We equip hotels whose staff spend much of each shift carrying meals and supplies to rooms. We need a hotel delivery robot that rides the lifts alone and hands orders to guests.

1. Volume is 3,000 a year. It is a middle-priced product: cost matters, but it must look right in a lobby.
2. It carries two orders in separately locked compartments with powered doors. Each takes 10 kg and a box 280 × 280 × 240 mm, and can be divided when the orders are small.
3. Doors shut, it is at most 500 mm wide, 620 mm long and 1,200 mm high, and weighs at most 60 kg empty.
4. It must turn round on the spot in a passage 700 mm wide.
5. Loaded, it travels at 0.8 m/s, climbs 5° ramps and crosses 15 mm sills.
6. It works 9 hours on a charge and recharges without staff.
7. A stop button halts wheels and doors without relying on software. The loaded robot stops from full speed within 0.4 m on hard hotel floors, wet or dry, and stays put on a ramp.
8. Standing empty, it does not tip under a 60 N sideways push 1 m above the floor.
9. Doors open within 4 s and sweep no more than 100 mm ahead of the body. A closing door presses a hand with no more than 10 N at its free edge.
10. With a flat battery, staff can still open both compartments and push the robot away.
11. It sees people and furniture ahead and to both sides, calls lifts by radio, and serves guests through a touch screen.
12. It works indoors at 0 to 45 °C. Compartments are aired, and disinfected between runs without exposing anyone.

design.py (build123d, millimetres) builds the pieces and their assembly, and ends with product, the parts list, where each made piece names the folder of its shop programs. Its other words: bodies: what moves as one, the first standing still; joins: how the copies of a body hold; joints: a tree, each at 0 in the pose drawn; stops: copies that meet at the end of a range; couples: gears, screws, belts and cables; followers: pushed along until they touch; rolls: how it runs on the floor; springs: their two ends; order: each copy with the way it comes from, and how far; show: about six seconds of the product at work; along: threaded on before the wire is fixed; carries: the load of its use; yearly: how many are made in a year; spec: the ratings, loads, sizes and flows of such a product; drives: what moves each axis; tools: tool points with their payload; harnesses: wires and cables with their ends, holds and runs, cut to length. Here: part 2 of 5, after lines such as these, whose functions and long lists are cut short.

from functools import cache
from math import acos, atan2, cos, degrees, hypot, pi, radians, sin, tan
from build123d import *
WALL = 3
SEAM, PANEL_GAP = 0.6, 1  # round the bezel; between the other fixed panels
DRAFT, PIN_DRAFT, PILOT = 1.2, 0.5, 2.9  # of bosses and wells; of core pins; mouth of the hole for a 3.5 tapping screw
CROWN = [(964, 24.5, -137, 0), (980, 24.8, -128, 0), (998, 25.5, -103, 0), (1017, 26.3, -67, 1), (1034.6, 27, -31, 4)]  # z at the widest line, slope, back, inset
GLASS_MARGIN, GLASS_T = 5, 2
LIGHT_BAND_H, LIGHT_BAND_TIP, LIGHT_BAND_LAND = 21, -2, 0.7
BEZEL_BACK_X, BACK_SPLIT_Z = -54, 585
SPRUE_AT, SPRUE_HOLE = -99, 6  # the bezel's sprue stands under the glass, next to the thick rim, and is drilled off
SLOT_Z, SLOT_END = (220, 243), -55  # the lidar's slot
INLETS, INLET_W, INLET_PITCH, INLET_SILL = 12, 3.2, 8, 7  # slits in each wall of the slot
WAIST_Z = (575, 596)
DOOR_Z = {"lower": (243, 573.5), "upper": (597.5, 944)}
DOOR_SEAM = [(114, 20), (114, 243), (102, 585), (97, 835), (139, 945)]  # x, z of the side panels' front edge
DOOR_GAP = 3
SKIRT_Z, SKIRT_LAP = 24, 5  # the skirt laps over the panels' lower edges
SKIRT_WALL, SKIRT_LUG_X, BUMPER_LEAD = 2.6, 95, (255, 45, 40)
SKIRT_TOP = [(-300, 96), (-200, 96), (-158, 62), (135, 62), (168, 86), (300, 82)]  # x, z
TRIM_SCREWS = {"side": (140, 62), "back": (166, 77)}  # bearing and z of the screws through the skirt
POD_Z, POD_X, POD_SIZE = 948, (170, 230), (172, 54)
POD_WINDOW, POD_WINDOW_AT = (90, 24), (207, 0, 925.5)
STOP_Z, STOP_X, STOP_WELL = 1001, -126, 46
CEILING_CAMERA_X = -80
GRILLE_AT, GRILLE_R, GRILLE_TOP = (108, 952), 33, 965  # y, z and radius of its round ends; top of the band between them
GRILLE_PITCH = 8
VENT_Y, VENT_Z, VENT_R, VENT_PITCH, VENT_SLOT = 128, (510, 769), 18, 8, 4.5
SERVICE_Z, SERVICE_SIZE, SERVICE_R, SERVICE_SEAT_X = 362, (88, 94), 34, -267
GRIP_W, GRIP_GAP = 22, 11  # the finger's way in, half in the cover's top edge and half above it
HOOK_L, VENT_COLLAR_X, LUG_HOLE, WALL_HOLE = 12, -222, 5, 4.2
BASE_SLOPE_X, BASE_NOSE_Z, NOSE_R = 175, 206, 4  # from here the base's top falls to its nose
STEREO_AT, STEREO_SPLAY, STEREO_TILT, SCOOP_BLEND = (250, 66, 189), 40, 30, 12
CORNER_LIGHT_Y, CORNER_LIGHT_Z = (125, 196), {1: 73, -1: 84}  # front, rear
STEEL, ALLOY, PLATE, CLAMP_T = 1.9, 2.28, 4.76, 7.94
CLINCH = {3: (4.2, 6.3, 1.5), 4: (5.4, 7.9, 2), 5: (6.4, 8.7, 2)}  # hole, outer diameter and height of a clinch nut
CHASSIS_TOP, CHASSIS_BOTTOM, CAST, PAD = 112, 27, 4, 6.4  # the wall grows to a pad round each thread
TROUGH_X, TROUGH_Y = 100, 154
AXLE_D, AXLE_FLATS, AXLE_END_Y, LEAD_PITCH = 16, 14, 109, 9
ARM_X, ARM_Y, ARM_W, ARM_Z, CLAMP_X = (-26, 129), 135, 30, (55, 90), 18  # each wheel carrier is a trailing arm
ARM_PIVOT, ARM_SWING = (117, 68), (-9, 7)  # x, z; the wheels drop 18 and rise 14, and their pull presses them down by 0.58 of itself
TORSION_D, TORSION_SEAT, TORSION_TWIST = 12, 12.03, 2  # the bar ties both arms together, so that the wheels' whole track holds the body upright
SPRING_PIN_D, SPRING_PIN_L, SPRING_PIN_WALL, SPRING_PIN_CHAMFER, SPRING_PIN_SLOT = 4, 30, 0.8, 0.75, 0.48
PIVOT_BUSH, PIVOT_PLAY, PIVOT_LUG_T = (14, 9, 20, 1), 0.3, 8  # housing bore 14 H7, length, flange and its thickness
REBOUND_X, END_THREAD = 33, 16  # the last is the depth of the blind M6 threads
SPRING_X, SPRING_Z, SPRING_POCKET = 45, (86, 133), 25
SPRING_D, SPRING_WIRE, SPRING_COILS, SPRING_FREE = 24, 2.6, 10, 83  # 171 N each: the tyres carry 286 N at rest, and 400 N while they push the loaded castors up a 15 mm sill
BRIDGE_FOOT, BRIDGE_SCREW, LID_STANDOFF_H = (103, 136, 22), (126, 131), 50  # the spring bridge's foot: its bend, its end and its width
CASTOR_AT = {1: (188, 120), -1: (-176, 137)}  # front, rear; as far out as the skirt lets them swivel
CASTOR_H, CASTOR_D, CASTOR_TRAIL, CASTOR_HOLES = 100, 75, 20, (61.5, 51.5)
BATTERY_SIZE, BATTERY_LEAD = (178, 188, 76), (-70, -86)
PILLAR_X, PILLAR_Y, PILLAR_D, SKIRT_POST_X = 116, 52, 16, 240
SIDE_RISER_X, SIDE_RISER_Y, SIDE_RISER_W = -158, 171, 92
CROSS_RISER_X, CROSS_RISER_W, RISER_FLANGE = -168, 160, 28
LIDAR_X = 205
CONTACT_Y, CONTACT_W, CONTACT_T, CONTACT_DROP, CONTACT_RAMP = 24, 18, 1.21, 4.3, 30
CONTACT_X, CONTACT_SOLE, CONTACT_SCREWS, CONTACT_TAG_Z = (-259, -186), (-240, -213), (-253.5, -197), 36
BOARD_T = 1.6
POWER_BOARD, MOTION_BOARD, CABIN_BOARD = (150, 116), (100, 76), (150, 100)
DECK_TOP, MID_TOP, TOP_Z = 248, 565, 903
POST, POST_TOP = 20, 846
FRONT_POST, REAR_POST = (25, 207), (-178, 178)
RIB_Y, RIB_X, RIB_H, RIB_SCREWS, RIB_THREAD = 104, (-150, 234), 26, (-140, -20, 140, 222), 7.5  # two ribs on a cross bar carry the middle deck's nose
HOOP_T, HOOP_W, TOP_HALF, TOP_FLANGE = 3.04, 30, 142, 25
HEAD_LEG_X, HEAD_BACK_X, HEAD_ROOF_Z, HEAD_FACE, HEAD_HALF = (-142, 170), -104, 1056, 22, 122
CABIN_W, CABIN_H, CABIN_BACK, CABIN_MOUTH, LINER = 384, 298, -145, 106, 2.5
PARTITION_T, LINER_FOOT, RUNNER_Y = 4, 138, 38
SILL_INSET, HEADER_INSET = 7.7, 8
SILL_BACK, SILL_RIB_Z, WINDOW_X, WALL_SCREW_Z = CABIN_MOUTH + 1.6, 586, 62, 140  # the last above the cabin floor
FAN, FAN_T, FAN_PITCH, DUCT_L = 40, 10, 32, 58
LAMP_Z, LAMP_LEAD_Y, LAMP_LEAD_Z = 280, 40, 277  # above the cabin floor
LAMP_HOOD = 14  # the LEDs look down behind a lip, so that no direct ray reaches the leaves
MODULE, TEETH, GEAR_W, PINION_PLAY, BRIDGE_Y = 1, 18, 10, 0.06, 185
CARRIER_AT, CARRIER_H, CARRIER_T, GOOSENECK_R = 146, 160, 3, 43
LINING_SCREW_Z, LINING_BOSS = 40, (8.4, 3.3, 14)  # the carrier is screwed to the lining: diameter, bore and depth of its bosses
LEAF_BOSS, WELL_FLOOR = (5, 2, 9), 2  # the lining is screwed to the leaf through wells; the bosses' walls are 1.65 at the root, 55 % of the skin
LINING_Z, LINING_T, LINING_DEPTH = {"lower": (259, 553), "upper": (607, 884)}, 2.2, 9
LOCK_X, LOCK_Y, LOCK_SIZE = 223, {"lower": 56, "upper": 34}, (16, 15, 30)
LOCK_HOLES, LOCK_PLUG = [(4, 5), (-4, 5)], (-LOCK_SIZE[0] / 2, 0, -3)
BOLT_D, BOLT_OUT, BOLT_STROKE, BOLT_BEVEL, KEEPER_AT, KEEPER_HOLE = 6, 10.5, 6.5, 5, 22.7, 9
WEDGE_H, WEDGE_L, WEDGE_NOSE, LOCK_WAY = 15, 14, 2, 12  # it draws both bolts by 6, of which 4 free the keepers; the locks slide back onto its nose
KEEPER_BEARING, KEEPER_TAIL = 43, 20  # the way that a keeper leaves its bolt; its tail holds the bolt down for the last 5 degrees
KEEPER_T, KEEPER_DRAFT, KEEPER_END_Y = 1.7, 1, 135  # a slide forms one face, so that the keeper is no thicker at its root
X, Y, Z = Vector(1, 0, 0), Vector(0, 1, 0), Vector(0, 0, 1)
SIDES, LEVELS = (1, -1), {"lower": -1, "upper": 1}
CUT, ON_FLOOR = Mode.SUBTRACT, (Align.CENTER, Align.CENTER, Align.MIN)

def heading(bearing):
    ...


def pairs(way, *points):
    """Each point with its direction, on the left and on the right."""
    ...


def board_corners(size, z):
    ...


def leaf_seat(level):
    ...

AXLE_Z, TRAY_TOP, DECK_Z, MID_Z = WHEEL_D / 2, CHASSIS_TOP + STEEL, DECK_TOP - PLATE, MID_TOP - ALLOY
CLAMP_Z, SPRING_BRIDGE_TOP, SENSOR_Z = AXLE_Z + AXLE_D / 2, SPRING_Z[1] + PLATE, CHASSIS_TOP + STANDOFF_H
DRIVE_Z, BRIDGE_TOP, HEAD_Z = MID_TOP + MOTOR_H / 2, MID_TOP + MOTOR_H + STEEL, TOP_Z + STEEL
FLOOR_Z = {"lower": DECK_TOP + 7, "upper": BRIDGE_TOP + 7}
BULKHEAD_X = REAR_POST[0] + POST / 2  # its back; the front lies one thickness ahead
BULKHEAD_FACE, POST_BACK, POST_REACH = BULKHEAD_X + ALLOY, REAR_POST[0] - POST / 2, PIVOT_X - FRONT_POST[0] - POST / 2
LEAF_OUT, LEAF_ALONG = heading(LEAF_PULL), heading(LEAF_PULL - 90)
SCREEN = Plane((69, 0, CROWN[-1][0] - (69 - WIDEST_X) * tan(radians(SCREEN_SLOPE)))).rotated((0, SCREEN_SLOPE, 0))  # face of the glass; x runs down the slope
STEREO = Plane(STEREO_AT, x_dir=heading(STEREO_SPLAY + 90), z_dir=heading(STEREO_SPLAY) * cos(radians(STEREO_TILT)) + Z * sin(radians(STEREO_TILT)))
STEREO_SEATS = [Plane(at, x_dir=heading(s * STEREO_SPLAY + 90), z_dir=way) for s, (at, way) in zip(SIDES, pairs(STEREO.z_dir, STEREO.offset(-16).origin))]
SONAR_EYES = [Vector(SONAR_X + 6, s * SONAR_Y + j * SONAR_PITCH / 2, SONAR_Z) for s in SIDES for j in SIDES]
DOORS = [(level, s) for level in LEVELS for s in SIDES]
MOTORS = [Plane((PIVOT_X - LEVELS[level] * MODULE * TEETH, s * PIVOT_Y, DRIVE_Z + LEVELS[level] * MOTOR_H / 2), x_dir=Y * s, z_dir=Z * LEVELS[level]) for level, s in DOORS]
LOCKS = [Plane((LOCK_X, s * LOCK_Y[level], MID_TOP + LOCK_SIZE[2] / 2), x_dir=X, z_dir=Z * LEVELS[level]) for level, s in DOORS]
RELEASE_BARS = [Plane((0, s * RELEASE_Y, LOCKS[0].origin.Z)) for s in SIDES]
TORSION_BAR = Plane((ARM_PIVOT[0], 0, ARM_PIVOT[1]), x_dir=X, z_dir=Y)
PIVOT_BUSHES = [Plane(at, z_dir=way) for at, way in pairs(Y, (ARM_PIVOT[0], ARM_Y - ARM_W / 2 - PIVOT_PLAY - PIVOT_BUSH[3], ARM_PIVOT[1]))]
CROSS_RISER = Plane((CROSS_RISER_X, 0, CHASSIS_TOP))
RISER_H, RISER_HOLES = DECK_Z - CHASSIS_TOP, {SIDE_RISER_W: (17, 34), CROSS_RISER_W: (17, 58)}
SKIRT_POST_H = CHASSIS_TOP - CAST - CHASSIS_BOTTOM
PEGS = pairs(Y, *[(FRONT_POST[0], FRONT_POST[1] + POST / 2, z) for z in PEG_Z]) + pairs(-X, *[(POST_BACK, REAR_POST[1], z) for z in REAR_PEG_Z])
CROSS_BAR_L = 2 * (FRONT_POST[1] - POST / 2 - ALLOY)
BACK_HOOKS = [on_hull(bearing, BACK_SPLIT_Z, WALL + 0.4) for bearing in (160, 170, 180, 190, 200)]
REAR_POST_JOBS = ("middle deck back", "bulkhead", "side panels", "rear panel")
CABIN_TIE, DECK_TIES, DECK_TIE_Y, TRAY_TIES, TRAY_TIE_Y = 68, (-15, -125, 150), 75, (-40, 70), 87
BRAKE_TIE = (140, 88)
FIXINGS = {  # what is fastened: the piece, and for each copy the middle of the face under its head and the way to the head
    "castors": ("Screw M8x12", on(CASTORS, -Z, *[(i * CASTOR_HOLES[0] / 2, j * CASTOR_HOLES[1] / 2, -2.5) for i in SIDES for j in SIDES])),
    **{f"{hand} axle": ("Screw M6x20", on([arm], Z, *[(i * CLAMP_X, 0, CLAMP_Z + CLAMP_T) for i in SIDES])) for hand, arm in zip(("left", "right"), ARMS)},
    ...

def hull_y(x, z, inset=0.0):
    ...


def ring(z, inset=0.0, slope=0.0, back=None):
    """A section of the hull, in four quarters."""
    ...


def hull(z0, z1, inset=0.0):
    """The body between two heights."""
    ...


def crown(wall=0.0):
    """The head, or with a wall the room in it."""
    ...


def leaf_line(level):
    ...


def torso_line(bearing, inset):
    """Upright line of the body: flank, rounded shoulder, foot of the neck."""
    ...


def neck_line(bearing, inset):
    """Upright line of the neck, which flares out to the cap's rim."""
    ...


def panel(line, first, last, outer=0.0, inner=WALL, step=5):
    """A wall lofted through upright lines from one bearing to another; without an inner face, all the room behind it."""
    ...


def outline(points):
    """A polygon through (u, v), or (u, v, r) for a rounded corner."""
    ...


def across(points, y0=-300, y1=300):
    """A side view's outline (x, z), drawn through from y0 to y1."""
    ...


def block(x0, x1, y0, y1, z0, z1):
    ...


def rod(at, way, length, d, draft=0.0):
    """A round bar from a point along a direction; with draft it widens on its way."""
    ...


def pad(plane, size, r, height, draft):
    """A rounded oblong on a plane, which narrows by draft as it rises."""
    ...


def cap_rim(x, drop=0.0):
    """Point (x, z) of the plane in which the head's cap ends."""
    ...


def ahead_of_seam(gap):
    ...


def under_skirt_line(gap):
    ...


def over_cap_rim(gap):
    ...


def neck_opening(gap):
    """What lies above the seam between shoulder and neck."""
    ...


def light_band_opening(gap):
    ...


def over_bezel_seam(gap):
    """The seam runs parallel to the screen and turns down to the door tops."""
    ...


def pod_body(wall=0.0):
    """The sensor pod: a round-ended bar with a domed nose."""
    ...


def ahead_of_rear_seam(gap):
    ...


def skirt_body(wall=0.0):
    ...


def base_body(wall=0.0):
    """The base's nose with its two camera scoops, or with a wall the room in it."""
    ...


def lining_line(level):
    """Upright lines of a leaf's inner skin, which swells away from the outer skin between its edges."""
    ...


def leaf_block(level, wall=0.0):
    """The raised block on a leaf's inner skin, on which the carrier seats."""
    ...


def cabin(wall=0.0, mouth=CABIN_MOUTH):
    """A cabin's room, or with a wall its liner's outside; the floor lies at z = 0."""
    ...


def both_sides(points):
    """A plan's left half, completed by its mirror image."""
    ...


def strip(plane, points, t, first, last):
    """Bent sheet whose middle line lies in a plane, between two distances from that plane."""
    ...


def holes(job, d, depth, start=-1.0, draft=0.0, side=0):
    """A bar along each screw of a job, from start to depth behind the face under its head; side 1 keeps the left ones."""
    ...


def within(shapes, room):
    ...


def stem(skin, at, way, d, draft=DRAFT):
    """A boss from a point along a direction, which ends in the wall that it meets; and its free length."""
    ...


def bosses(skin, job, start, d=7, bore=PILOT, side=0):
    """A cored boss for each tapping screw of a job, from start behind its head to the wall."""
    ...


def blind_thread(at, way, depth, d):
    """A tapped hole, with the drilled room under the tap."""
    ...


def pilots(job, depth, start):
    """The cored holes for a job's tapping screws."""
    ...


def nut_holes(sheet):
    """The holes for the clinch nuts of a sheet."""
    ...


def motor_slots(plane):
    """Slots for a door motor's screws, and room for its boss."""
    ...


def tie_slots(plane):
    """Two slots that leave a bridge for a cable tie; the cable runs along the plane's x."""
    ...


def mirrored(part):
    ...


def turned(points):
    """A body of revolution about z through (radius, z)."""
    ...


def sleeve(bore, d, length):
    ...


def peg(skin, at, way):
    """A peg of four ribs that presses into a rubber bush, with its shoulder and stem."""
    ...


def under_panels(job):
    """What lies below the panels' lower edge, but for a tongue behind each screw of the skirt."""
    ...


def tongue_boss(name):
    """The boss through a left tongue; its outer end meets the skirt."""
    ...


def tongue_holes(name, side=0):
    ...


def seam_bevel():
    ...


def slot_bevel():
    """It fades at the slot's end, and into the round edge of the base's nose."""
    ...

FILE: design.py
@cache
def side_panel_moulding():
    skin, middle = panel(torso_line, 60, 155), panel(torso_line, 60, 155, WALL / 2, None)
    with BuildPart() as part:
        add(skin)
        add([peg(skin, at, way) for at, way in PEGS[:4:2]] + bosses(skin, "side walls", LINER + 0.1, side=1))  # the bosses reach through the front post to the liners
        for at, _ in FIXINGS["side panels"][1][::2]:  # lugs on the rear post
            add(within([pad(Plane((POST_BACK - 1.2, at.Y - 7, at.Z), x_dir=X, z_dir=Y), (2.18, 22), 0.6, 56, -0.55)], middle))
        add(ahead_of_rear_seam(0), mode=Mode.INTERSECT)
        for trim in (ahead_of_seam(0), under_panels("skirt side"), over_bezel_seam(SEAM), neck_opening(PANEL_GAP)):
            add(trim, mode=CUT)
        add(across([(SLOT_END, SLOT_Z[0], 3), (200, SLOT_Z[0]), (200, SLOT_Z[1]), (SLOT_END, SLOT_Z[1], 3)]), mode=CUT)
        for wedge in (seam_bevel(), slot_bevel()):
            add(wedge, mode=CUT)
        add(tongue_boss("side"))
        add(tongue_holes("side", 1), mode=CUT)
    return part.part


@cache
def make_side_panel_left():
    with BuildPart() as part:
        add(side_panel_moulding())
        add(holes("side panels", LUG_HOLE, 4, side=1), mode=CUT)
    return part.part


def make_side_panel_right():
    return mirrored(make_side_panel_left())


def service_recess(grow, x, depth, draft):
    return pad(Plane((x, 0, SERVICE_Z), x_dir=Y, z_dir=X), (SERVICE_SIZE[0] + 2 * grow, SERVICE_SIZE[1] + 2 * grow), SERVICE_R + grow, depth, draft)


def finger_cup(wall):
    """Reaches 10 behind the service cover's top edge, and as far down."""
    middle = SERVICE_Z + SERVICE_SIZE[1] / 2 - GRIP_GAP / 2
    return pad(Plane((SERVICE_SEAT_X + HOOK_L - 2 + wall, 0, middle), x_dir=Y, z_dir=-X), (GRIP_W + 2 * wall, 2 * (GRIP_GAP + wall)), 7 + wall, 20, -DRAFT)


def rear_wells(wall):
    """The rear panel's four screw wells."""
    return [rod(at + X * wall, -X, 70, 8.2 + 2 * wall, DRAFT) for at, _ in FIXINGS["rear panel"][1]]


def back_skin(level):
    """The back below or above its split, with collars round that level's fan ducts."""
    j, middle = LEVELS[level], panel(torso_line, 130, 230, WALL / 2, None)
    with BuildPart() as part:
        add(panel(torso_line, 130, 230))
        split(bisect_by=Plane((0, 0, BACK_SPLIT_Z + j * PANEL_GAP / 2), z_dir=Z * j))
        for trim in (ahead_of_rear_seam(-PANEL_GAP), neck_opening(PANEL_GAP) if j > 0 else under_panels("skirt back")):
            add(trim, mode=CUT)
        mouths = [(VENT_COLLAR_X, s * VENT_Y, VENT_Z[j > 0]) for s in SIDES]
        add(within([rod(at, -X, 50, 40.6, DRAFT) - rod(at, -X, 50, 37.8, -PIN_DRAFT) for at in mouths], middle))
    return part.part


def rear_shell():
    with BuildPart() as part:
        add(back_skin("lower"))
        add(within([*rear_wells(2.4), service_recess(2.5, SERVICE_SEAT_X + 2.5, -8, -1)], panel(torso_line, 130, 230, WALL / 2, None)))
        add(service_recess(-2, SERVICE_SEAT_X + 2, HOOK_L - 2, 1))  # rim for the cover's hooks
        add([tongue_boss("back"), tongue_boss("back").mirror(Plane.XZ)])
        add(rear_wells(0) + holes("rear panel", 4.8, 4) + tongue_holes("back"), mode=CUT)
        add(service_recess(-4, SERVICE_SEAT_X - 1, HOOK_L + 2, 0.6), mode=CUT)
        add(within([finger_cup(2)], panel(torso_line, 130, 230, WALL / 2, None)))
        add([service_recess(0, SERVICE_SEAT_X, -10, -1), finger_cup(0)], mode=CUT)
    return part.part


def behind_hooks():
    """The room in which the rear panel's top edge lies, outside the hooks of the panel above it."""
    return [block(-300, at.X, at.Y - 4, at.Y + 4, at.Z - 20, at.Z + PANEL_GAP / 2) for at in BACK_HOOKS]


def upper_back_shell():
    skin = panel(torso_line, 130, 230)
    with BuildPart() as part:
        add(back_skin("upper"))
        add([peg(skin, at, way) for at, way in PEGS[4:]])
        hooks = [pad(Plane(at + X * 8 + Z * 6, x_dir=Y, z_dir=-X), (1.8, 32), 0.6, 14, -0.55) - room for at, room in zip(BACK_HOOKS, behind_hooks())]
        add(within(hooks, panel(torso_line, 130, 230, WALL / 2, None)))  # the screwed rear panel traps them
    return part.part


def vent_holes(z):
    """Two hexagons of chevron slots that point outward."""
    with BuildPart() as part:
        with BuildSketch(Plane((-235, VENT_Y, z), x_dir=Y, z_dir=X)):
            for tip in (VENT_R - k * VENT_PITCH for k in range(4)):
                back = tip - VENT_R * tan(radians(30))
                add(outline([(tip, 0), (back, VENT_R), (back - VENT_SLOT, VENT_R), (tip - VENT_SLOT, 0), (back - VENT_SLOT, -VENT_R), (back, -VENT_R)]))
            RegularPolygon(VENT_R, 6, mode=Mode.INTERSECT)
        extrude(amount=-40)
        mirror(about=Plane.XZ)
    return part.part


def make_rear_panel():
    with BuildPart() as part:
        add(rear_shell())
        add(vent_holes(VENT_Z[0]), mode=CUT)
    return part.part


def make_upper_back_panel():
    with BuildPart() as part:
        add(upper_back_shell())
        add(vent_holes(VENT_Z[1]), mode=CUT)
    return part.part


def make_service_cover():
    with BuildPart() as part:
        add(service_recess(-0.5, SERVICE_SEAT_X, -10, 1))
        add(hull(300, 420), mode=Mode.INTERSECT)
        with BuildSketch(Plane.YZ.offset(SERVICE_SEAT_X)), Locations((0, SERVICE_Z + SERVICE_SIZE[1] / 2)):
            SlotOverall(GRIP_W, GRIP_GAP)  # finger notch
        extrude(amount=-8, mode=CUT)
        edge = SERVICE_SIZE[0] / 2 - 4.3
        with BuildSketch(Plane.XY.offset(SERVICE_Z)):  # two snap hooks, whose ramps let go at about 20 N
            for s in SIDES:
                add(outline([(SERVICE_SEAT_X + u, s * (edge + v)) for u, v in ((-1, 0), (HOOK_L - 0.1, 0), (HOOK_L + 0.7, 0.8), (HOOK_L + 1.3, 0.8), (HOOK_L + 4, -0.5), (HOOK_L + 4, -1.3), (-1, -1.6))]))
        extrude(amount=4, both=True)
    return part.part


@cache
def neck_wall():
    return (panel(neck_line, 80, 280) & neck_opening(0)) - over_cap_rim(0)


def stop_well(wall):
    return rod((STOP_X + wall, 0, STOP_Z), -X, 60, STOP_WELL + 2 * wall, 5)


def neck_shell():
    middle = panel(neck_line, 80, 280, WALL / 2, None)
    with BuildPart() as part:
        add(neck_wall())
        add(light_band_opening(0), mode=CUT)
        add(within([stop_well(WALL)], middle))
        add(bosses(neck_wall(), "neck", STEEL))
        foot = (HEAD_BACK_X - STEEL / 2 - 0.2, 0, STOP_Z)
        add(rod(foot, -X, 19, 42, DRAFT) - rod(foot, -X, 19, 39, -PIN_DRAFT))  # passes a blow on the button to the head bracket
        add([stop_well(0), rod((STOP_X - 1, 0, STOP_Z), X, 6, 16.2)], mode=CUT)  # 16 mm button hole, IEC 60947-5-1
    return part.part


def grille_holes():
    (end_y, end_z), screws = GRILLE_AT, [at for at, _ in FIXINGS["neck"][1]]
    grid = [(GRILLE_PITCH * i, end_z + GRILLE_PITCH * (j + 0.5)) for i in range(-18, 19) for j in range(-4, 4)]
    field = [(y, z) for y, z in grid if (abs(y) < end_y and z < GRILLE_TOP) or hypot(abs(y) - end_y, z - end_z) < GRILLE_R]
    with BuildPart() as part:
        with BuildSketch(Plane.YZ.offset(STOP_X)), Locations([(y, z) for y, z in field if all(hypot(y - at.Y, z - at.Z) > 6 for at in screws)]):
            Circle(1.1)
        extrude(amount=-70)
    return part.part


def make_neck():
    with BuildPart() as part:
        add(neck_shell())
        add(grille_holes(), mode=CUT)
    return part.part


def make_light_band():
    with BuildPart() as part:
        add(neck_wall())
        add(light_band_opening(0), mode=Mode.INTERSECT)
        split(bisect_by=Plane.XY.offset(cap_rim(CROWN[0][2], LIGHT_BAND_LAND)[1]), keep=Keep.BOTTOM)  # land for the gate
    return part.part


@cache
def crown_wall():
    return crown() - crown(WALL)


def make_head_cap():
    with BuildPart() as part:
        add(crown_wall())
        add(over_bezel_seam(SEAM), mode=CUT)
        add(neck_opening(0), mode=Mode.INTERSECT)
        add(bosses(crown_wall(), "cap", STEEL))
        add(rod((CEILING_CAMERA_X, 0, HEAD_ROOF_Z), Z, 40, 33), mode=CUT)
    return part.part


def glass_body(gap, depth):
    z, slope, back, inset = CROWN[-1]
    return Solid.extrude(Face(ring(z, inset + GLASS_MARGIN - gap, slope, back)), SCREEN.z_dir * -depth)


def pod_notch(gap):
    """Room round the pod's root."""
    with BuildSketch(Plane.YZ.offset(POD_X[0] - gap)) as root, Locations((0, POD_Z)):
        SlotOverall(POD_SIZE[0] + 2 * gap, POD_SIZE[1] + 2 * gap)
    return Solid.extrude(root.sketch.face(), X * 80)


def bezel_moulding():
    with BuildPart() as part:
        add(crown_wall())
        add(over_bezel_seam(0), mode=Mode.INTERSECT)
        add(Pos(SCREEN.z_dir) * glass_body(0.5, GLASS_T + 1), mode=CUT)
        with BuildSketch(SCREEN):
            RectangleRounded(160, 272, 2)
        extrude(amount=-8, mode=CUT)
        add(holes("bezel", 7, HEAD_FACE - 2, STEEL, DRAFT))
        add(pilots("bezel", HEAD_FACE - 3, STEEL), mode=CUT)
        add(Pos(-10, 0, 0) * pod_notch(0.5), mode=CUT)
    return part.part


def make_bezel():
    with BuildPart() as part:
        add(bezel_moulding())
        add(rod(SCREEN.from_local_coords((SPRUE_AT, 0)), -SCREEN.z_dir, 8, SPRUE_HOLE), mode=CUT)
    return part.part


def pod_window():
    return pad(Plane(POD_WINDOW_AT, x_dir=Y, z_dir=X), POD_WINDOW, 6, 30, -DRAFT)


def make_pod():
    with BuildPart() as part:
        add(pod_body())
        add(pod_body(2.4), mode=CUT)
        add(within(holes("pod", 7.6, 70, 2 * STEEL, PIN_DRAFT), pod_body(1.2)))
        add([*holes("pod", 4.4, 28, 2 * STEEL, -PIN_DRAFT), *pilots("pod", 58, 27.9), pod_window()], mode=CUT)
    return part.part


def keeper_plane(level):
    """The keeper's middle plane; z points into its cabin."""
    return Plane(LOCKS[DOORS.index((level, 1))].offset(KEEPER_AT).origin, x_dir=LEAF_ALONG, z_dir=Z * LEVELS[level] - LEAF_OUT * tan(radians(KEEPER_DRAFT)))


def keeper(level):
    """The gusset on a leaf that its lock's bolt passes through."""
    middle = keeper_plane(level)
    plan = Plane(middle.origin - Z * 5, x_dir=LEAF_ALONG, z_dir=Z) * outline([(-11, -KEEPER_TAIL, 4), (5, -KEEPER_TAIL, 8), (20, -12, 8), (70, -12), (70, 100), (-25, 100)])
    return middle * block(-50, 100, -120, 120, -KEEPER_T / 2, KEEPER_T / 2) & Solid.extrude(plan.face(), Z * 10)


def keeper_hole(level):
    out = Z * -LEVELS[level]
    return rod(keeper_plane(level).origin - out * 3, out, 6, KEEPER_HOLE, PIN_DRAFT)


def slide_relief():
    """Over the lower keeper the skin leans inward; it tapers there, so that the mould's slide draws straight up."""
    foot = Face(ring(keeper_plane("lower").origin.Z - 3, WALL + 0.2)) & block(190, 300, -5, KEEPER_END_Y + 5, 0, 1000)
    return Solid.extrude(foot.face(), (Z + X * tan(radians(PIN_DRAFT))) * 25)


def lining_wells(level, wall):
    """The wells in a lining's block, in which its screws reach the leaf's short bosses."""
    return [rod(at - way * wall, way, (at - leaf_seat(level).origin).dot(LEAF_OUT) + wall - (1 if wall else -1), 5.6 + 1.6 * wall, DRAFT) for at, way in FIXINGS[f"{level} linings"][1][::2]]


@cache
def leaf(level):
    skin, (d, bore, length) = panel(leaf_line(level), -5, 90), LEAF_BOSS
    with BuildPart() as part:
        add(skin)
        add(block(0, 300, DOOR_GAP / 2, 300, *DOOR_Z[level]) & ahead_of_seam(DOOR_GAP), mode=Mode.INTERSECT)
        add(pod_notch(2) if level == "upper" else slide_relief(), mode=CUT)
        add([stem(skin, at - way * WELL_FLOOR, -way, d, PIN_DRAFT)[0] for at, way in FIXINGS[f"{level} linings"][1][::2]])
        add(holes(f"{level} linings", bore, WELL_FLOOR + length + 0.4, WELL_FLOOR, -PIN_DRAFT, 1), mode=CUT)  # cored into the skin, so that no plug is left to sink
        add(within([keeper(level) - keeper_hole(level)], panel(leaf_line(level), -5, 85, WALL / 3, None)))
    return part.part


@cache
def lining(level):
    line, (d, bore, depth) = lining_line(level), LINING_BOSS
    with BuildPart() as part:
        add(panel(line, 2, 72, 0, LINING_T))
        add(within([leaf_block(level)], panel(line, 2, 72, LINING_T / 2, None)))
        add(leaf_block(level, LINING_T), mode=CUT)
        add(holes(f"{level} leaves", d + 0.5, CARRIER_T + depth + LINING_T, CARRIER_T + 1, -1, 1) + lining_wells(level, WELL_FLOOR))  # the carrier covers them
        add(holes(f"{level} leaves", bore, CARRIER_T + depth, CARRIER_T, -PIN_DRAFT, 1) + lining_wells(level, 0) + holes(f"{level} linings", 2.9, WELL_FLOOR + 1, side=1), mode=CUT)
    return part.part


def make_lower_leaf_left():
    return leaf("lower")


def make_lower_leaf_right():
    return mirrored(leaf("lower"))


def make_upper_leaf_left():
    return leaf("upper")


def make_upper_leaf_right():
    return mirrored(leaf("upper"))


def make_lower_lining_left():
    return lining("lower")


def make_lower_lining_right():
    return mirrored(lining("lower"))


def make_upper_lining_left():
    return lining("upper")


def make_upper_lining_right():
    return mirrored(lining("upper"))


@cache
def band_body(wall=0.0):
    return Solid.make_loft([ring(WAIST_Z[0] - wall, wall), ring(WAIST_Z[1] - wall, wall + 0.5)], ruled=True)


def make_waist_band():
    with BuildPart() as part:
        add(band_body())
        add(band_body(2.4), mode=CUT)
        add(Solid.extrude(Face(ring(WAIST_Z[1] + 1, 21)), Z * -5), mode=CUT)
        add([across([(-300, 565), (DOOR_SEAM[2][0] + 1.2, 565), (DOOR_SEAM[2][0] + 1.9, 605), (-300, 605)]), block(0, 112, -221.5, 221.5, 500, 650)], mode=CUT)
        add(holes("waist band", 7, WAIST_Z[1] - MID_Z - 1, ALLOY, DRAFT))
        add(pilots("waist band", WAIST_Z[1] - MID_Z - 3, ALLOY), mode=CUT)
    return part.part


def sill_body(level, wall=0.0):
    """The floor between a liner's mouth and the leaves."""
    top, inset = FLOOR_Z[level], SILL_INSET + wall
    low = DECK_TOP if level == "lower" else WAIST_Z[1]
    return Solid.make_loft([ring(low - wall, inset), ring(top - wall, inset + 0.2)], ruled=True) & block(SILL_BACK - wall, 300, -300, 300, 0, 900)


def sill_wells(wall):
    return [rod(at - Z * wall, Z, 5 + wall / 2 if wall else 8, 8.4 + 2 * wall, 2) for at, _ in FIXINGS["lower sill"][1]]


def make_lower_sill():
    with BuildPart() as part:
        add(sill_body("lower"))
        add(sill_body("lower", WALL), mode=CUT)
        add([pad(Plane((x, 0, FLOOR_Z["lower"] - 2)), (2, width), 0.6, -5, 1) for x, width in ((145, 400), (195, 340))])  # ribs
        add(sill_wells(2))
        add(sill_wells(0) + holes("lower sill", 4.8, 3), mode=CUT)
    return part.part


def make_upper_sill():
    with BuildPart() as part:
        add(sill_body("upper"))
        add([pad(Plane((x, 0, WAIST_Z[1] + 1)), (2, width), 0.6, SILL_RIB_Z - WAIST_Z[1] - 1, 1) for x, width in ((116, 280), (170, 320))])  # ribs
        add(holes("upper sill", 7, WAIST_Z[1] - MID_Z + 1, ALLOY, DRAFT))
        add(pilots("upper sill", WAIST_Z[1] - MID_Z - 3, ALLOY), mode=CUT)
        add([rod((p.origin.X, p.origin.Y, FLOOR_Z["upper"] + 1.5), -Z, 2, BOLT_D + 5, 30) for p in LOCKS[2:]])  # collars keep spills out of the locks
        add([rod(p.origin, Z, 25, BOLT_D + 2, -PIN_DRAFT) for p in LOCKS[2:]], mode=CUT)
    return part.part


@cache
def header_body(wall=0.0):
    ceiling = FLOOR_Z["upper"] + CABIN_H - 1 + wall
    return hull(880, 960, HEADER_INSET + wall) & across([(CABIN_MOUTH + 0.5 - wall, ceiling), (260, ceiling + 2.6), (260, DOOR_Z["upper"][1] + wall - 2.6), (CABIN_MOUTH + 0.5 - wall, DOOR_Z["upper"][1] + wall)])


def header_wells(wall):
    return [rod(at - X * wall, X, 40, 8.4 + 2 * wall, DRAFT) for at, _ in FIXINGS["header"][1]]


def make_header():
    with BuildPart() as part:
        add(header_body())
        add(header_body(2.5), mode=CUT)
        add(within(header_wells(2.5), header_body(1.2)))
        add([pod_notch(1), *header_wells(0), *holes("header", 4.8, 4)], mode=CUT)
    return part.part


def under_base_cover():
    return across([(0, 57), (135, 57, 15), (168, 77, 15), (400, 80), (400, -20), (0, -20)])


def lidar_bay():
    with BuildPart() as part:
        with BuildSketch(Plane.XY.offset(200)):
            add(outline(both_sides([(0, 40), (LIDAR_X + 33, 32.4, 32)])))
        extrude(amount=30, dir=Z)
    return part.part


def make_base_cover():
    with BuildPart() as part:
        add(base_body())
        add(base_body(WALL), mode=CUT)
        add(ahead_of_seam(PANEL_GAP) - under_base_cover(), mode=Mode.INTERSECT)
        add([lidar_bay(), slot_bevel(), slot_bevel().mirror(Plane.XZ)], mode=CUT)
        with BuildSketch(STEREO) as window:
            SlotOverall(38, 11)
        left = Solid.extrude(Pos(-8, 0, 0) * window.sketch.face(), X * 10)
        add([left, left.mirror(Plane.XZ)], mode=CUT)
        add([stem(part.part, at, X, 20.4)[0] for at in SONAR_EYES] + bosses(part.part, "sonars", 2, 6, 2.3))
        add([rod(at - X, X, 30, 16.4, DRAFT) for at in SONAR_EYES], mode=CUT)
        for at, _ in FIXINGS["base cover"][1]:  # forked lugs on the chassis
            tip = Plane((at.X - 6, at.Y, at.Z - 1.3), x_dir=Y, z_dir=X)
            add(within([pad(tip, (40, 2.44), 0.6, 100, -0.55)], hull(100, 125, WALL / 2)))
            add(pad(tip.offset(-1), (4.8, 8), 0.3, 9.5, 1), mode=CUT)
    return part.part


def lid_wells(wall):
    return [rod(at - Z * wall, Z, SLOT_Z[0] - at.Z + (wall - 1 if wall else 5), 8.6 + 2 * wall, DRAFT) for at, _ in FIXINGS["base lid"][1]]


def make_base_lid():
    """Floor of the lidar's slot, with a wall round the blind sector."""
    with BuildPart() as part:
        extrude(Face(ring(SLOT_Z[0], WALL + 0.8)), WALL, dir=-Z)
        add(block(SLOT_END - 12, BASE_SLOPE_X - SEAM, -300, 300, 0, 300), mode=Mode.INTERSECT)
        fence = both_sides([(SLOT_END - 7, 219), (150, 40)])
        for a, b in zip(fence, fence[1:]):
            a, b = Vector(*a, SLOT_Z[0] - 1), Vector(*b, SLOT_Z[0] - 1)
            add(pad(Plane((a + b) / 2, x_dir=b - a, z_dir=Z), ((b - a).length + 2.4, 2.8), 1, SLOT_Z[1] - SLOT_Z[0], 1))
            for k in range(INLETS * (a.X != b.X)):  # air inlets of the base, too narrow for a finger and above a spill
                outer, inner = sorted((a, b), key=lambda p: p.X)
                at = inner + (outer - inner).normalized() * (60 + k * INLET_PITCH) + Z * (INLET_SILL + 1)
                add(pad(Plane(at, x_dir=b - a, z_dir=Z), (INLET_W, 8), 0.3, 20, -1), mode=CUT)
        add(lid_wells(2.5))
        add(lid_wells(0) + holes("base lid", 4.8, 4), mode=CUT)
        with BuildSketch(Plane.XY.offset(SLOT_Z[0])):
            with Locations((LIDAR_X, 0)):
                Circle(33)
            with Locations([(PILLAR_X, s * PILLAR_Y) for s in SIDES]):
                Circle(PILLAR_D / 2 + 1)
        extrude(amount=-WALL, mode=CUT)
    return part.part


@cache
def skirt_wall():
    return (skirt_body() - skirt_body(SKIRT_WALL)) & under_skirt_line(0)


def light_notch(end, side, gap=0.0):
    (y0, y1), z = CORNER_LIGHT_Y, CORNER_LIGHT_Z[end]
    notch = outline([(side * (y0 - gap), z), (side * (y1 + gap), z), (side * (y1 + gap + 2), z + 30), (side * (y0 - gap - 20), z + 30)])
    return Solid.extrude((Plane.YZ * notch).face(), X * (300 * end))


def skirt_prong(x, side):
    """Stands behind a side panel's lower edge, and leads it in."""
    y, edge = hull_y(x + 1.2 * (1 if x > 0 else -1), SKIRT_TOP[2][1] - SKIRT_LAP, WALL + 1), SKIRT_TOP[2][1] - SKIRT_LAP - 2
    section = [(y - 15, SKIRT_Z), (240, SKIRT_Z), (240, edge), (y, edge), (y - 0.3, edge + 9), (y - 3, edge + 16), (y - 6, edge + 16)]
    blade = Solid.extrude((Plane.YZ.offset(x - 5) * outline([(side * u, v) for u, v in section])).face(), X * 10)
    return blade & pad(Plane((x, side * 215, SKIRT_Z + 1)), (2.6, 70), 0.6, 50, 0.55)


def trim_hole(at, way):
    return rod(at + way, -way, 7, 3.6)


@cache
def whole_skirt():
    trim = [place for name in TRIM_SCREWS for place in FIXINGS[f"skirt {name}"][1]]
    with BuildPart() as part:
        add(skirt_wall())
        add([light_notch(end, s, 0.2) for end in SIDES for s in SIDES], mode=CUT)
        with BuildSketch(Plane.XY.offset(SKIRT_Z - 1)) as lugs:
            with Locations([(i * SKIRT_LUG_X, s * 215) for i in SIDES for s in SIDES]):
                RectangleRounded(36, 58, 8)
            with Locations((260, 0)):
                RectangleRounded(60, 70, 8)
            with Locations((CONTACT_X[1] - 54, 0)):
                RectangleRounded(100, 80, 8)
        add(within([Solid.extrude(face, Z * (WALL + 1)) for face in lugs.sketch.faces()], skirt_body(SKIRT_WALL / 2)))
        add(within([skirt_prong(i * (SKIRT_LUG_X + 13), s) for i in SIDES for s in SIDES], skirt_body(SKIRT_WALL / 2)))
        add(holes("contacts", 6.4, 11, CONTACT_T + 1, -DRAFT))
        add([rod(at, -way, 2.2, 6.6, DRAFT) for at, way in trim])
        add([cut for at, way in trim for cut in (rod(at, way, 5, 7.4, DRAFT), trim_hole(at, way))], mode=CUT)
        add(holes("skirt", 5, 4) + holes("skirt ends", 7, 6) + holes("contacts", 2.2, 12, 0, PIN_DRAFT), mode=CUT)
        add(rod(BUMPER_LEAD, X, 25, 6), mode=CUT)
    return part.part


def skirt_joint(end):
    # The skirt is parted beside the wheels, as the melt would not run round a whole ring
    return Plane((end * SEAM / 2, 0, SKIRT_Z), z_dir=(X * end).rotate(Axis.Y, end * 0.6))


def skirt_half(end):
    with BuildPart() as part:
        add(whole_skirt())
        split(bisect_by=skirt_joint(end))
    return part.part


def make_front_skirt():
    return skirt_half(1)


def make_rear_skirt():
    return skirt_half(-1)


# ---- Cabin mouldings
def plenum(side, wall):
    """The air box on a liner's back; it spans the fan's place on either level."""
    middle = (VENT_Z[0] - FLOOR_Z["lower"] + VENT_Z[1] - FLOOR_Z["upper"]) / 2
    plane = Plane((CABIN_BACK - LINER + (1 if wall else 0), side * VENT_Y, middle), x_dir=Y, z_dir=-X)
    return pad(plane, (42 + 2 * wall, 128 + 2 * wall), 4 + wall, plane.origin.X - BULKHEAD_FACE - (0.3 if wall else 0), 1 if wall else -1)


def carrier_window():
    """The door carriers swing through here."""
    return across([(WINDOW_X, 40, 4), (120, 38), (120, 262), (WINDOW_X, 260, 4)])


def liner_moulding():
    lean = tan(radians(1))
    with BuildPart() as part:
        add(cabin(LINER))
        with BuildSketch(Plane.YZ.offset(CABIN_MOUTH)):  # frame round the mouth
            add(outline([(-219, -7, 3), (-64, -7), (-60, -3), (60, -3), (64, -7), (219, -7, 3), (219, 225), (204, CABIN_H + 5, 20), (-204, CABIN_H + 5, 20), (-219, 225)]))
        extrude(amount=-LINER)
        add([plenum(s, 2.2) for s in SIDES])
        add([plenum(s, 0) for s in SIDES], mode=CUT)
        add(rod((BULKHEAD_FACE, 0, LINER_FOOT), X, CABIN_BACK - 1 - BULKHEAD_FACE, 6.2, DRAFT))  # the stub of the sprue bears on the bulkhead
        down = Pos(0, 0, -FLOOR_Z["lower"])
        add([down * boss for boss in holes("lower liner", 7, 21.5, ALLOY, DRAFT)])
        add([down * hole for hole in pilots("lower liner", 20.5, ALLOY) + holes("lower lamp", 3.4, 4)], mode=CUT)
        add([pad(Plane((CABIN_MOUTH, s * RUNNER_Y, -3.3), x_dir=Y, z_dir=-X), (2.9, 7.4), 0.3, 80, 0.55) for s in SIDES])  # runners that carry the floor
        for at, way in FIXINGS["side walls"][1][:2]:  # ribs that bear on the front post
            crest = way.Y * (POST / 2 - FRONT_POST[1] + 2.8)
            add([pad(Plane((WINDOW_X + 1, crest, WALL_SCREW_Z + j * 7), x_dir=Y, z_dir=-X), (6, 2.6), 0.3, 50, 0.55) for j in SIDES])
        add(cabin(0, CABIN_MOUTH + 1), mode=CUT)
        add([pad(Plane((CABIN_BACK - 1, s * 3.6, LINER_FOOT), x_dir=Y, z_dir=X), (2.2, 230), 0.6, 19, 1) for s in SIDES])  # ribs that hold the partition upright
        for z, rise in ((0, 1), (CABIN_H, -1)):  # beads that guide the partition
            add([rod((CABIN_MOUTH - 8, s * 5.6, z + rise * (8 * lean + 0.3)), (-1, 0, rise * lean), CABIN_MOUTH - CABIN_BACK - 7, 4.6, 0.2) for s in SIDES])
        add(carrier_window(), mode=CUT)
        with BuildSketch(Plane.YZ.offset(CABIN_BACK + 1)):
            with Locations([(s * VENT_Y, 245) for s in SIDES]), GridLocations(0, 8, 1, 6):
                SlotOverall(32, 4)
            with Locations((LAMP_LEAD_Y, LAMP_LEAD_Z)):
                Circle(5)
        extrude(amount=-LINER - 1.5, mode=CUT)
    return part.part


def make_liner():
    with BuildPart() as part:
        add(liner_moulding())
        add([Pos(0, 0, -FLOOR_Z["lower"]) * hole for hole in holes("side walls", WALL_HOLE, 4)[:2]], mode=CUT)
    return part.part


def make_partition():
    rise = (CABIN_MOUTH - CABIN_BACK) * tan(radians(1))
    with BuildPart() as part:
        with BuildSketch(Plane.XZ.offset(-PARTITION_T / 2)):
            add(outline([(CABIN_BACK + 1, rise), (CABIN_MOUTH, 0), (243, 0, 6), (235, 150, 300), (204, CABIN_H - 3, 6), (CABIN_MOUTH, CABIN_H - 1.6), (CABIN_BACK + 16, CABIN_H - 1.5 - rise), (CABIN_BACK + 16, LAMP_Z - LAMP_HOOD - 3, 4), (CABIN_BACK + 1, LAMP_Z - LAMP_HOOD - 3)]))
            with Locations((205, 150)):
                SlotOverall(70, 20, rotation=90, mode=CUT)  # grip
        extrude(amount=PARTITION_T, dir=-Y, taper=1)
    return part.part


def make_fan_duct():
    with BuildPart() as part:
        with BuildSketch():
            RectangleRounded(FAN, FAN, 3)
            with GridLocations(FAN_PITCH, FAN_PITCH, 2, 2):
                Circle(1.7, mode=CUT)
        extrude(amount=2)
        add(rod((0, 0, 1), Z, DUCT_L - 1, 38.4, -DRAFT))
        add(rod((0, 0, 0), Z, DUCT_L, 35, -DRAFT), mode=CUT)
    return part.part

# ---- Base
def trough(wall):
    """Side view of the chassis' sunk middle, or with a wall the room in it."""
    x, lean = TROUGH_X - wall, 2.2
    return [(-x - lean, CHASSIS_TOP + wall), (-x, CHASSIS_BOTTOM + wall, 7 - wall), (x, CHASSIS_BOTTOM + wall, 7 - wall), (x + lean, CHASSIS_TOP + wall)]


def trough_ends():
    return pad(Plane.XY.offset(120), (300, 413), 4, -100, 1)


def chassis_plan(wall=0.0):
    return pad(Plane.XY.offset(88 - wall), (506 - 2 * wall, 418 - 2 * wall), 122 - wall, CHASSIS_TOP - 88, 2)


def battery_way(wall):
    """The battery drops out through the trough's floor."""
    return pad(Plane.XY.offset(CHASSIS_BOTTOM), (BATTERY_SIZE[0] + 4 + 2 * wall, BATTERY_SIZE[1] + 4 + 2 * wall), 5 + wall, CAST + 2, -2)


def arm_ways():
    """The wheel carriers reach forward to their pivots through these notches."""
    return [pad(Plane((ARM_PIVOT[0], s * ARM_Y, 20)), (50, ARM_W + 4.8), 2, 77, 1) for s in SIDES]


def pivot_lug(side):
    x, z = ARM_PIVOT
    blade = pad(Plane((x, side * (PIVOT_BUSHES[0].origin.Y - PIVOT_LUG_T / 2), CHASSIS_TOP - CAST + 1)), (50, PIVOT_LUG_T + 1.4), 2, -70, 1)
    return blade & across([(90, 120), (90, z - 24), (x + 12, z - 13, 12), (x + 16, 120)])


def chassis_casting():
    under = CHASSIS_TOP - CAST
    with BuildPart() as part:
        add(chassis_plan())
        add(chassis_plan(CAST), mode=CUT)
        for end in SIDES:  # gussets from the trough to the castor platforms
            for y, reach in ((0, 228), (38, 250), (-38, 250)):
                rib = pad(Plane((end * (reach + 97) / 2, y, under + 1)), (reach - 97, 5), 1.6, -62, 1)
                add(rib & across([(end * 90, 120), (end * 90, ARM_PIVOT[1] + 6 if end > 0 else 44), (end * 255, 96), (end * 255, 120)]))
            reach = end * CASTOR_AT[end][0] + CASTOR_HOLES[0] / 2
            for y in (s * CASTOR_AT[end][1] + j * CASTOR_HOLES[1] / 2 for s in SIDES for j in SIDES):
                add(pad(Plane((end * (reach + 99) / 2, y, under + 1)), (reach - 99, 4), 1.2, -8, 2))
        add([across(trough(0)) & trough_ends(), *(pivot_lug(s) for s in SIDES)])
        add([across(trough(CAST)), *arm_ways()], mode=CUT)
        add([pad(Plane((0, s * (TROUGH_Y + 50), 20)), (180, 100), 10, 20, -1.5) for s in SIDES], mode=CUT)  # wheel bays
        add([pad(Plane((0, s * 100, CHASSIS_BOTTOM + 2)), (2 * TROUGH_X - 2, 5.4), 1.5, 72, 1) for s in SIDES])  # walls of the battery well
        add(battery_way(0), mode=CUT)
        add([rod((at.X, at.Y, CHASSIS_BOTTOM + 9), -Z, 6, 10, 3) for at, _ in FIXINGS["hatch"][1]])
        add([rod((at.X, at.Y, CHASSIS_TOP - 10), Z, 7, 12, 3) for at, _ in FIXINGS["spring bridges"][1]])
        add([rod((at.X, at.Y, CHASSIS_TOP), -Z, 7.5, 4.5, -3) for at, _ in FIXINGS["spring bridges"][1]], mode=CUT)
        add([rod((at.X, at.Y, CASTOR_H), Z, 9, 14, 3) for at, _ in FIXINGS["castors"][1]])
        add([rod((at.X, at.Y, CASTOR_H), Z, 9.6, 6.2, -3) for at, _ in FIXINGS["castors"][1]], mode=CUT)
        add([rod((at.X, at.Y, CHASSIS_TOP - PAD), Z, PAD - 3, 9, 3) for job in ("riser feet", "tray", "sensor standoffs") for at, _ in FIXINGS[job][1]])
        add([rod((at.X, at.Y, under + PAD), -Z, PAD - 3, 9, 3) for at, _ in FIXINGS["base cover"][1]])
        add([Pos(at.X, at.Y, CHASSIS_BOTTOM) * turned([(0, 0), (4.6, 0), (4.8, 5), (4.4, 17), (0, 17)]) for at, _ in FIXINGS["skirt"][1]])
        add([rod((end * 228, s * 68, under - 1), Z, 6, 20, 3) for end in SIDES for s in SIDES], mode=CUT)  # cable ways
    return part.part


def make_chassis():
    with BuildPart() as part:
        add(chassis_casting())
        add([cut for p in PIVOT_BUSHES for cut in (rod(p.origin, -p.z_dir, PIVOT_LUG_T + 2, PIVOT_BUSH[0]), rod(p.offset(-0.6).origin, p.z_dir, 1, PIVOT_BUSH[0], 45))], mode=CUT)
        add(holes("spring bridges", 6, 16) + holes("skirt posts", 6.6, 5) + holes("pillar feet", 6.6, 5), mode=CUT)
        add(holes("castors", 8, 16) + holes("riser feet", 5, 13) + holes("hatch", 5, 13) + holes("motion spacers", 3, 5), mode=CUT)
        add([hole for job in ("tray", "sensor standoffs", "base cover") for hole in holes(job, 4, 12)], mode=CUT)
        add([blind_thread((at.X, at.Y, CHASSIS_BOTTOM), Z, 11, 4) for at, _ in FIXINGS["skirt"][1]], mode=CUT)
    return part.part


def make_wheel_carrier():
    (low, top), half = ARM_Z, ARM_W / 2
    with BuildPart() as part:
        add(block(*ARM_X, -half, half, low, top))
        with Locations((0, 0, AXLE_Z - AXLE_D / 2)):
            Box(AXLE_FLATS + 0.1, ARM_W, AXLE_D, align=ON_FLOOR, mode=CUT)
        add(rod(TORSION_BAR.offset(-half).origin, Y, ARM_W, TORSION_SEAT), mode=CUT)
        chamfer(part.edges().filter_by(GeomType.CIRCLE), 0.4)
        add([rod((SPRING_X, 0, SPRING_Z[0]), Z, top - SPRING_Z[0], SPRING_POCKET), rod((ARM_PIVOT[0], 0, low), Z, top - low, SPRING_PIN_D)], mode=CUT)
        add([blind_thread((s * CLAMP_X, 0, top), -Z, END_THREAD, 6) for s in SIDES] + [blind_thread((REBOUND_X, 0, low), Z, END_THREAD + 1, 6)], mode=CUT)
    return part.part


def make_torsion_bar():
    with BuildPart() as part:
        Cylinder(TORSION_D / 2, 2 * ARM_Y + ARM_W)
        chamfer(part.edges().filter_by(GeomType.CIRCLE), 0.5)
        add([rod((0, -TORSION_D, s * ARM_Y), Y, 2 * TORSION_D, SPRING_PIN_D) for s in SIDES], mode=CUT)
    return part.part


def make_axle_clamp():
    with BuildPart() as part:
        with BuildSketch():
            RectangleRounded(2 * CLAMP_X + 22, 28, 4)
            with GridLocations(2 * CLAMP_X, 0, 2, 1):
                Circle(3.3, mode=CUT)
        extrude(amount=CLAMP_T)
    return part.part


def tapped_bar(d, length):
    """A bar with an M6 thread in each end."""
    with BuildPart() as part:
        Cylinder(d / 2, length, align=ON_FLOOR)
        chamfer(part.edges().filter_by(GeomType.CIRCLE), 0.5)
        add([blind_thread((0, 0, 0), Z, END_THREAD, 6), blind_thread((0, 0, length), -Z, END_THREAD, 6)], mode=CUT)
    return part.part


def make_pillar():
    return tapped_bar(PILLAR_D, RISER_H)


def make_skirt_post():
    return tapped_bar(PILLAR_D, SKIRT_POST_H)


def make_battery_hatch():
    with BuildPart() as part:
        with BuildSketch(Plane.XY.offset(CHASSIS_BOTTOM)):
            RectangleRounded(186, 244, 8)
        extrude(amount=-STEEL)
        add(holes("battery", 6.6, 3) + holes("hatch", 5.8, 3), mode=CUT)
    return part.part


def make_spring():
    return sleeve(SPRING_D - 2 * SPRING_WIRE, SPRING_D, SPRING_Z[1] - SPRING_Z[0])


def make_spring_bridge():
    """Spans the trough over the left wheel carrier; turned round, over the right one."""
    (bend, end, width), low, high = BRIDGE_FOOT, CHASSIS_TOP + PLATE / 2, SPRING_Z[1] + PLATE / 2
    half, inner = [(end, low), (bend, low), (bend - (high - low), high)], ARM_Y - ARM_W / 2
    with BuildPart() as part:
        add(strip(Plane.XZ, half + [(-x, z) for x, z in half[::-1]], PLATE, -inner - ARM_W, -inner))
        add([block(i * (bend + 8), i * end, inner + width, inner + ARM_W, CHASSIS_TOP, high) for i in SIDES], mode=CUT)  # clears the side riser
        add(holes("spring bridges", 6.6, 6, side=1), mode=CUT)
        add([rod((x, ARM_Y, SPRING_Z[1]), Z, PLATE, d) for x, d in ((-SPRING_X, 4), (0, 6), (SPRING_X, 4))], mode=CUT)
    return part.part


def make_tray():
    with BuildPart() as part:
        with BuildSketch(Plane.XY.offset(CHASSIS_TOP)):
            add(outline(both_sides([(-124, 79, 5), (-55, 79, 5), (-55, 97, 5), (100, 97, 5), (100, 36, 5), (124, 36, 5)])))
        extrude(amount=STEEL, dir=Z)
        add(holes("tray", 4.5, 3) + nut_holes("Tray-1"), mode=CUT)
        add([slot for x in TRAY_TIES for s in SIDES for slot in tie_slots(Plane((x, s * TRAY_TIE_Y, TRAY_TOP)))], mode=CUT)
    return part.part


def riser(width):
    """A channel between chassis and lower deck; its web's back lies on x = 0."""
    h = STEEL / 2
    x, y = RISER_HOLES[width]
    with BuildPart() as part:
        add(strip(Plane.XZ, [(RISER_FLANGE, h), (h, h), (h, RISER_H - h), (RISER_FLANGE, RISER_H - h)], STEEL, -width / 2, width / 2))
        add([rod((x, s * y, z), Z, 6, d) for s in SIDES for z, d in ((-1, 5.5), (RISER_H - 4, CLINCH[5][0]))], mode=CUT)
    return part.part


def make_side_riser():
    return riser(SIDE_RISER_W)


def make_cross_riser():
    with BuildPart() as part:
        add(riser(CROSS_RISER_W))
        add([Pos(-CROSS_RISER.origin) * hole for hole in nut_holes("Cross riser-1")[:4]], mode=CUT)
    return part.part


def make_sensor_plate():
    """Carries the lidar, and a stereo camera on each of two bent wings."""
    seat = STEREO_SEATS[0].offset(-STEEL / 2)
    knee = seat.origin + seat.y_dir * ((SENSOR_Z + STEEL / 2 - seat.origin.Z) / seat.y_dir.Z)
    out = heading(STEREO_SPLAY)
    inner, outer = (knee - out * 5 + seat.x_dir * u for u in (-23, 23))
    with BuildPart() as part:
        add(strip(Plane(knee, x_dir=out, z_dir=-seat.x_dir), [(-8, 0), (0, 0), (24 * sin(radians(STEREO_TILT)), -24 * cos(radians(STEREO_TILT)))], STEEL, -23, 23))
        add(seat * block(-8, 8, -20, 5, -3, 3), mode=CUT)
        mirror(about=Plane.XZ)
        with BuildSketch(Plane.XY.offset(SENSOR_Z)):
            add(outline(both_sides([(130, 100, 5), (152, 100, 5), (175, 77, 5), (200, 77), (outer.X, outer.Y), (inner.X, inner.Y)])))
            with Locations((LIDAR_X, 0)):
                Circle(11, mode=CUT)
        extrude(amount=STEEL, dir=Z)
        add(holes("sensor plate", 4.5, 3) + holes("lidar", 3.4, 3) + holes("stereo cameras", 3.4, 3) + nut_holes("Sensor plate-1"), mode=CUT)
        add([slot for at, _ in pairs(Z, (*BRAKE_TIE, SENSOR_Z)) for slot in tie_slots(Plane(at))], mode=CUT)
    return part.part


def make_dock_contact():
    """A ski with a ramp at each end; the lead's ring is screwed to its upright tag, metal on metal."""
    h, ramp = CONTACT_T / 2, CONTACT_DROP / tan(radians(CONTACT_RAMP))
    foot, sole, tag = SKIRT_Z - h, SKIRT_Z - h - CONTACT_DROP, CONTACT_X[1] - h
    line = [(CONTACT_X[0], foot), (CONTACT_SOLE[0] - ramp, foot), (CONTACT_SOLE[0], sole), (CONTACT_SOLE[1], sole), (CONTACT_SOLE[1] + ramp, foot), (tag, foot), (tag, CONTACT_TAG_Z + 8)]
    with BuildPart() as part:
        add(strip(Plane.XZ, line, CONTACT_T, -CONTACT_W / 2, CONTACT_W / 2))
        add([Pos(0, -CONTACT_Y, 0) * hole for hole in holes("contacts", 3.3, 2, side=1) + nut_holes("Dock contact-1")], mode=CUT)
    return part.part


def bare_board(size):
    with BuildPart() as part:
        with BuildSketch():
            RectangleRounded(*size, 3)
            with Locations(board_corners(size, 0)):
                Circle(1.6, mode=CUT)
        extrude(amount=BOARD_T)
    return part.part


def make_power_board():
    return bare_board(POWER_BOARD)


def make_motion_board():
    return bare_board(MOTION_BOARD)


def make_cabin_board():
    return bare_board(CABIN_BOARD)


# ---- Frame
def post_section():
    with BuildSketch() as sketch:
        RectangleRounded(POST, POST, 1.5)
        Circle(2.5, mode=CUT)
        with GridLocations(12, 12, 2, 2):
            RectangleRounded(4.6, 4.6, 1, mode=CUT)
    return sketch.sketch


def post(at, cuts):
    """A left post; every cross hole goes right through, so that it serves on the right as well."""
    with BuildPart() as part:
        extrude(post_section(), POST_TOP - DECK_TOP)
        add([Pos(-at[0], -at[1], -DECK_TOP) * cut for cut in cuts], mode=CUT)
        Cylinder(3, END_THREAD, align=ON_FLOOR, mode=CUT)
    return part.part


def make_front_post():
    bushes = [rod(at, -way, POST, 9) for at, way in PEGS[:4:2]]
    return post(FRONT_POST, bushes + holes("bearing brackets", 4.5, 21, side=1) + holes("cross bar", 6.6, 21, side=1) + holes("side walls", 9, 28, side=1) + holes("hoop", 6, END_THREAD + HOOP_T, side=1))


def make_rear_post():
    threads = [hole for job in REAR_POST_JOBS for hole in holes(job, 4, 26, side=1)]
    return post(REAR_POST, threads + [rod(at, X, POST, 9) for at, _ in PEGS[4::2]])


def make_lower_deck():
    with BuildPart() as part:
        with BuildSketch(Plane.XY.offset(DECK_Z)):
            add(outline(both_sides([(BULKHEAD_X - 2, 140, 8), (-204, 140, 6), (-204, 192, 8), (-130, 218, 60), (263, 218, 150)])))
        extrude(amount=PLATE, dir=Z)
        add(holes("post feet", 6.6, 6) + holes("pillar tops", 6.6, 6) + holes("riser tops", 5.8, 6) + holes("lower sill", 4, 8), mode=CUT)
    return part.part


def make_middle_deck():
    side, h = FRONT_POST[1] - POST / 2 - ALLOY / 2, ALLOY / 2
    with BuildPart() as part:
        with BuildSketch(Plane.XY.offset(MID_Z)):
            add(outline(both_sides([(-155, 188), (39, 188), (39, 221, 3), (112, 221), (170, 206, 60), (228, 150, 90), (248, 70, 200)])))
            with Locations((-65, 0)):
                RectangleRounded(110, 120, 20, mode=CUT)
            with Locations([(p.origin.X + LOCK_WAY / 2, p.origin.Y) for p in LOCKS[:2]]):
                SlotCenterToCenter(LOCK_WAY, BOLT_D + 2.4, mode=CUT)
        extrude(amount=ALLOY, dir=Z)
        add([strip(Plane.YZ, [(s * 185, MID_Z + h), (s * side, MID_Z + h), (s * side, MID_TOP + 22)], ALLOY, -148, 35) for s in SIDES])
        add(strip(Plane.XZ, [(-152, MID_Z + h), (BULKHEAD_FACE + h, MID_Z + h), (BULKHEAD_FACE + h, 538)], ALLOY, -188, 188))
        add([hole for job in ("deck ribs", "middle deck back", "motor bridges", "floor bearer", "lock bracket", "upper sill", "waist band") for hole in holes(job, 4.5, 4)], mode=CUT)
        add([motor_slots(p) for p in MOTORS[:2]] + holes("cross bar", 6.6, POST + 4), mode=CUT)
        add([slot for x in DECK_TIES for s in SIDES for slot in tie_slots(Plane((x, s * DECK_TIE_Y, MID_Z)))], mode=CUT)
    return part.part


def make_cross_bar():
    return tapped_bar(PILLAR_D, CROSS_BAR_L)


def deck_rib_blank():
    """Hangs on the cross bar; its tail is held down by the deck's back edge, and the loaded upper sill's ribs rest on its nose."""
    (back, front), end, sill = RIB_X, MID_TOP + 12, SILL_RIB_Z - 0.3
    with BuildPart() as part:
        with BuildSketch(Plane.XZ):
            add(outline([(back, MID_TOP), (front, MID_TOP), (front, end, 3), (176, sill), (112, sill), (106, MID_TOP + RIB_H), (0, MID_TOP + RIB_H), (back, end, 3)]))
            with Locations((FRONT_POST[0], DRIVE_Z - 0.1)):
                Circle(PILLAR_D / 2 + 0.12, mode=CUT)
            with Locations([(p.origin.X, DRIVE_Z) for p in MOTORS[::2]]):  # for the motors' plugs
                SlotOverall(20, 10, mode=CUT)
        extrude(amount=CLAMP_T / 2, both=True)
    return part.part


def make_deck_rib():
    with BuildPart() as part:
        add(deck_rib_blank())
        add([blind_thread((x, 0, MID_TOP), Z, RIB_THREAD, 4) for x in RIB_SCREWS], mode=CUT)
    return part.part


def make_motor_bridge():
    """Holds an upper door motor from above and carries the upper liner's front edge; drilled for either side."""
    h, middle = STEEL / 2, BRIDGE_Y
    with BuildPart() as part:
        add(strip(Plane.XZ, [(39, BRIDGE_TOP - h), (111, BRIDGE_TOP - h), (111, MID_TOP + h), (130, MID_TOP + h)], STEEL, -34.5, 34.5))
        cuts = [motor_slots(MOTORS[2]), block(119, 140, middle + 26, middle + 40, MID_Z, MID_TOP + 5)]
        add([Pos(0, -middle, 0) * cut for cut in cuts + nut_holes("Motor bridge-1")], mode=CUT)
        add([(Pos(0, -middle, 0) * cut).mirror(Plane.XZ) for cut in cuts], mode=CUT)
    return part.part


def make_floor_bearer():
    """Carries the upper liner's runners."""
    low, high = MID_TOP + STEEL / 2, BRIDGE_TOP - STEEL / 2
    with BuildPart() as part:
        add(strip(Plane.XZ, [(36, low), (54, low), (54, high), (108, high), (108, low), (126, low)], STEEL, -RUNNER_Y - 4.5, RUNNER_Y + 4.5))
        add(nut_holes("Floor bearer-1"), mode=CUT)
    return part.part


def make_lock_bracket():
    foot, web, low = 196, LOCK_X - LOCK_SIZE[0] / 2 - STEEL / 2, MID_TOP + STEEL / 2
    with BuildPart() as part:
        add(strip(Plane.XZ, [(foot, low), (web, low), (web, MID_TOP + 28)], STEEL, -68, 68))
        add(holes("locks", 3.4, 3) + nut_holes("Lock bracket-1"), mode=CUT)
        with BuildSketch(*(Plane(p.from_local_coords(LOCK_PLUG), x_dir=Y, z_dir=-X) for p in LOCKS)):  # for the plugs
            RectangleRounded(12, 7, 1.5)
        extrude(amount=3, mode=CUT)
        with Locations([p.origin + X * web for p in RELEASE_BARS]):
            Box(2 * STEEL, STEEL + 0.5, WEDGE_H + 0.4, mode=CUT)
        with BuildSketch(Plane.XY.offset(MID_TOP)), Locations([(foot, p.origin.Y) for p in RELEASE_BARS]):  # the foot passes the wedges on its way in
            SlotOverall(2 * (web - foot - 2.5 * STEEL), 2 * STEEL)
        extrude(amount=STEEL, mode=CUT)
    return part.part
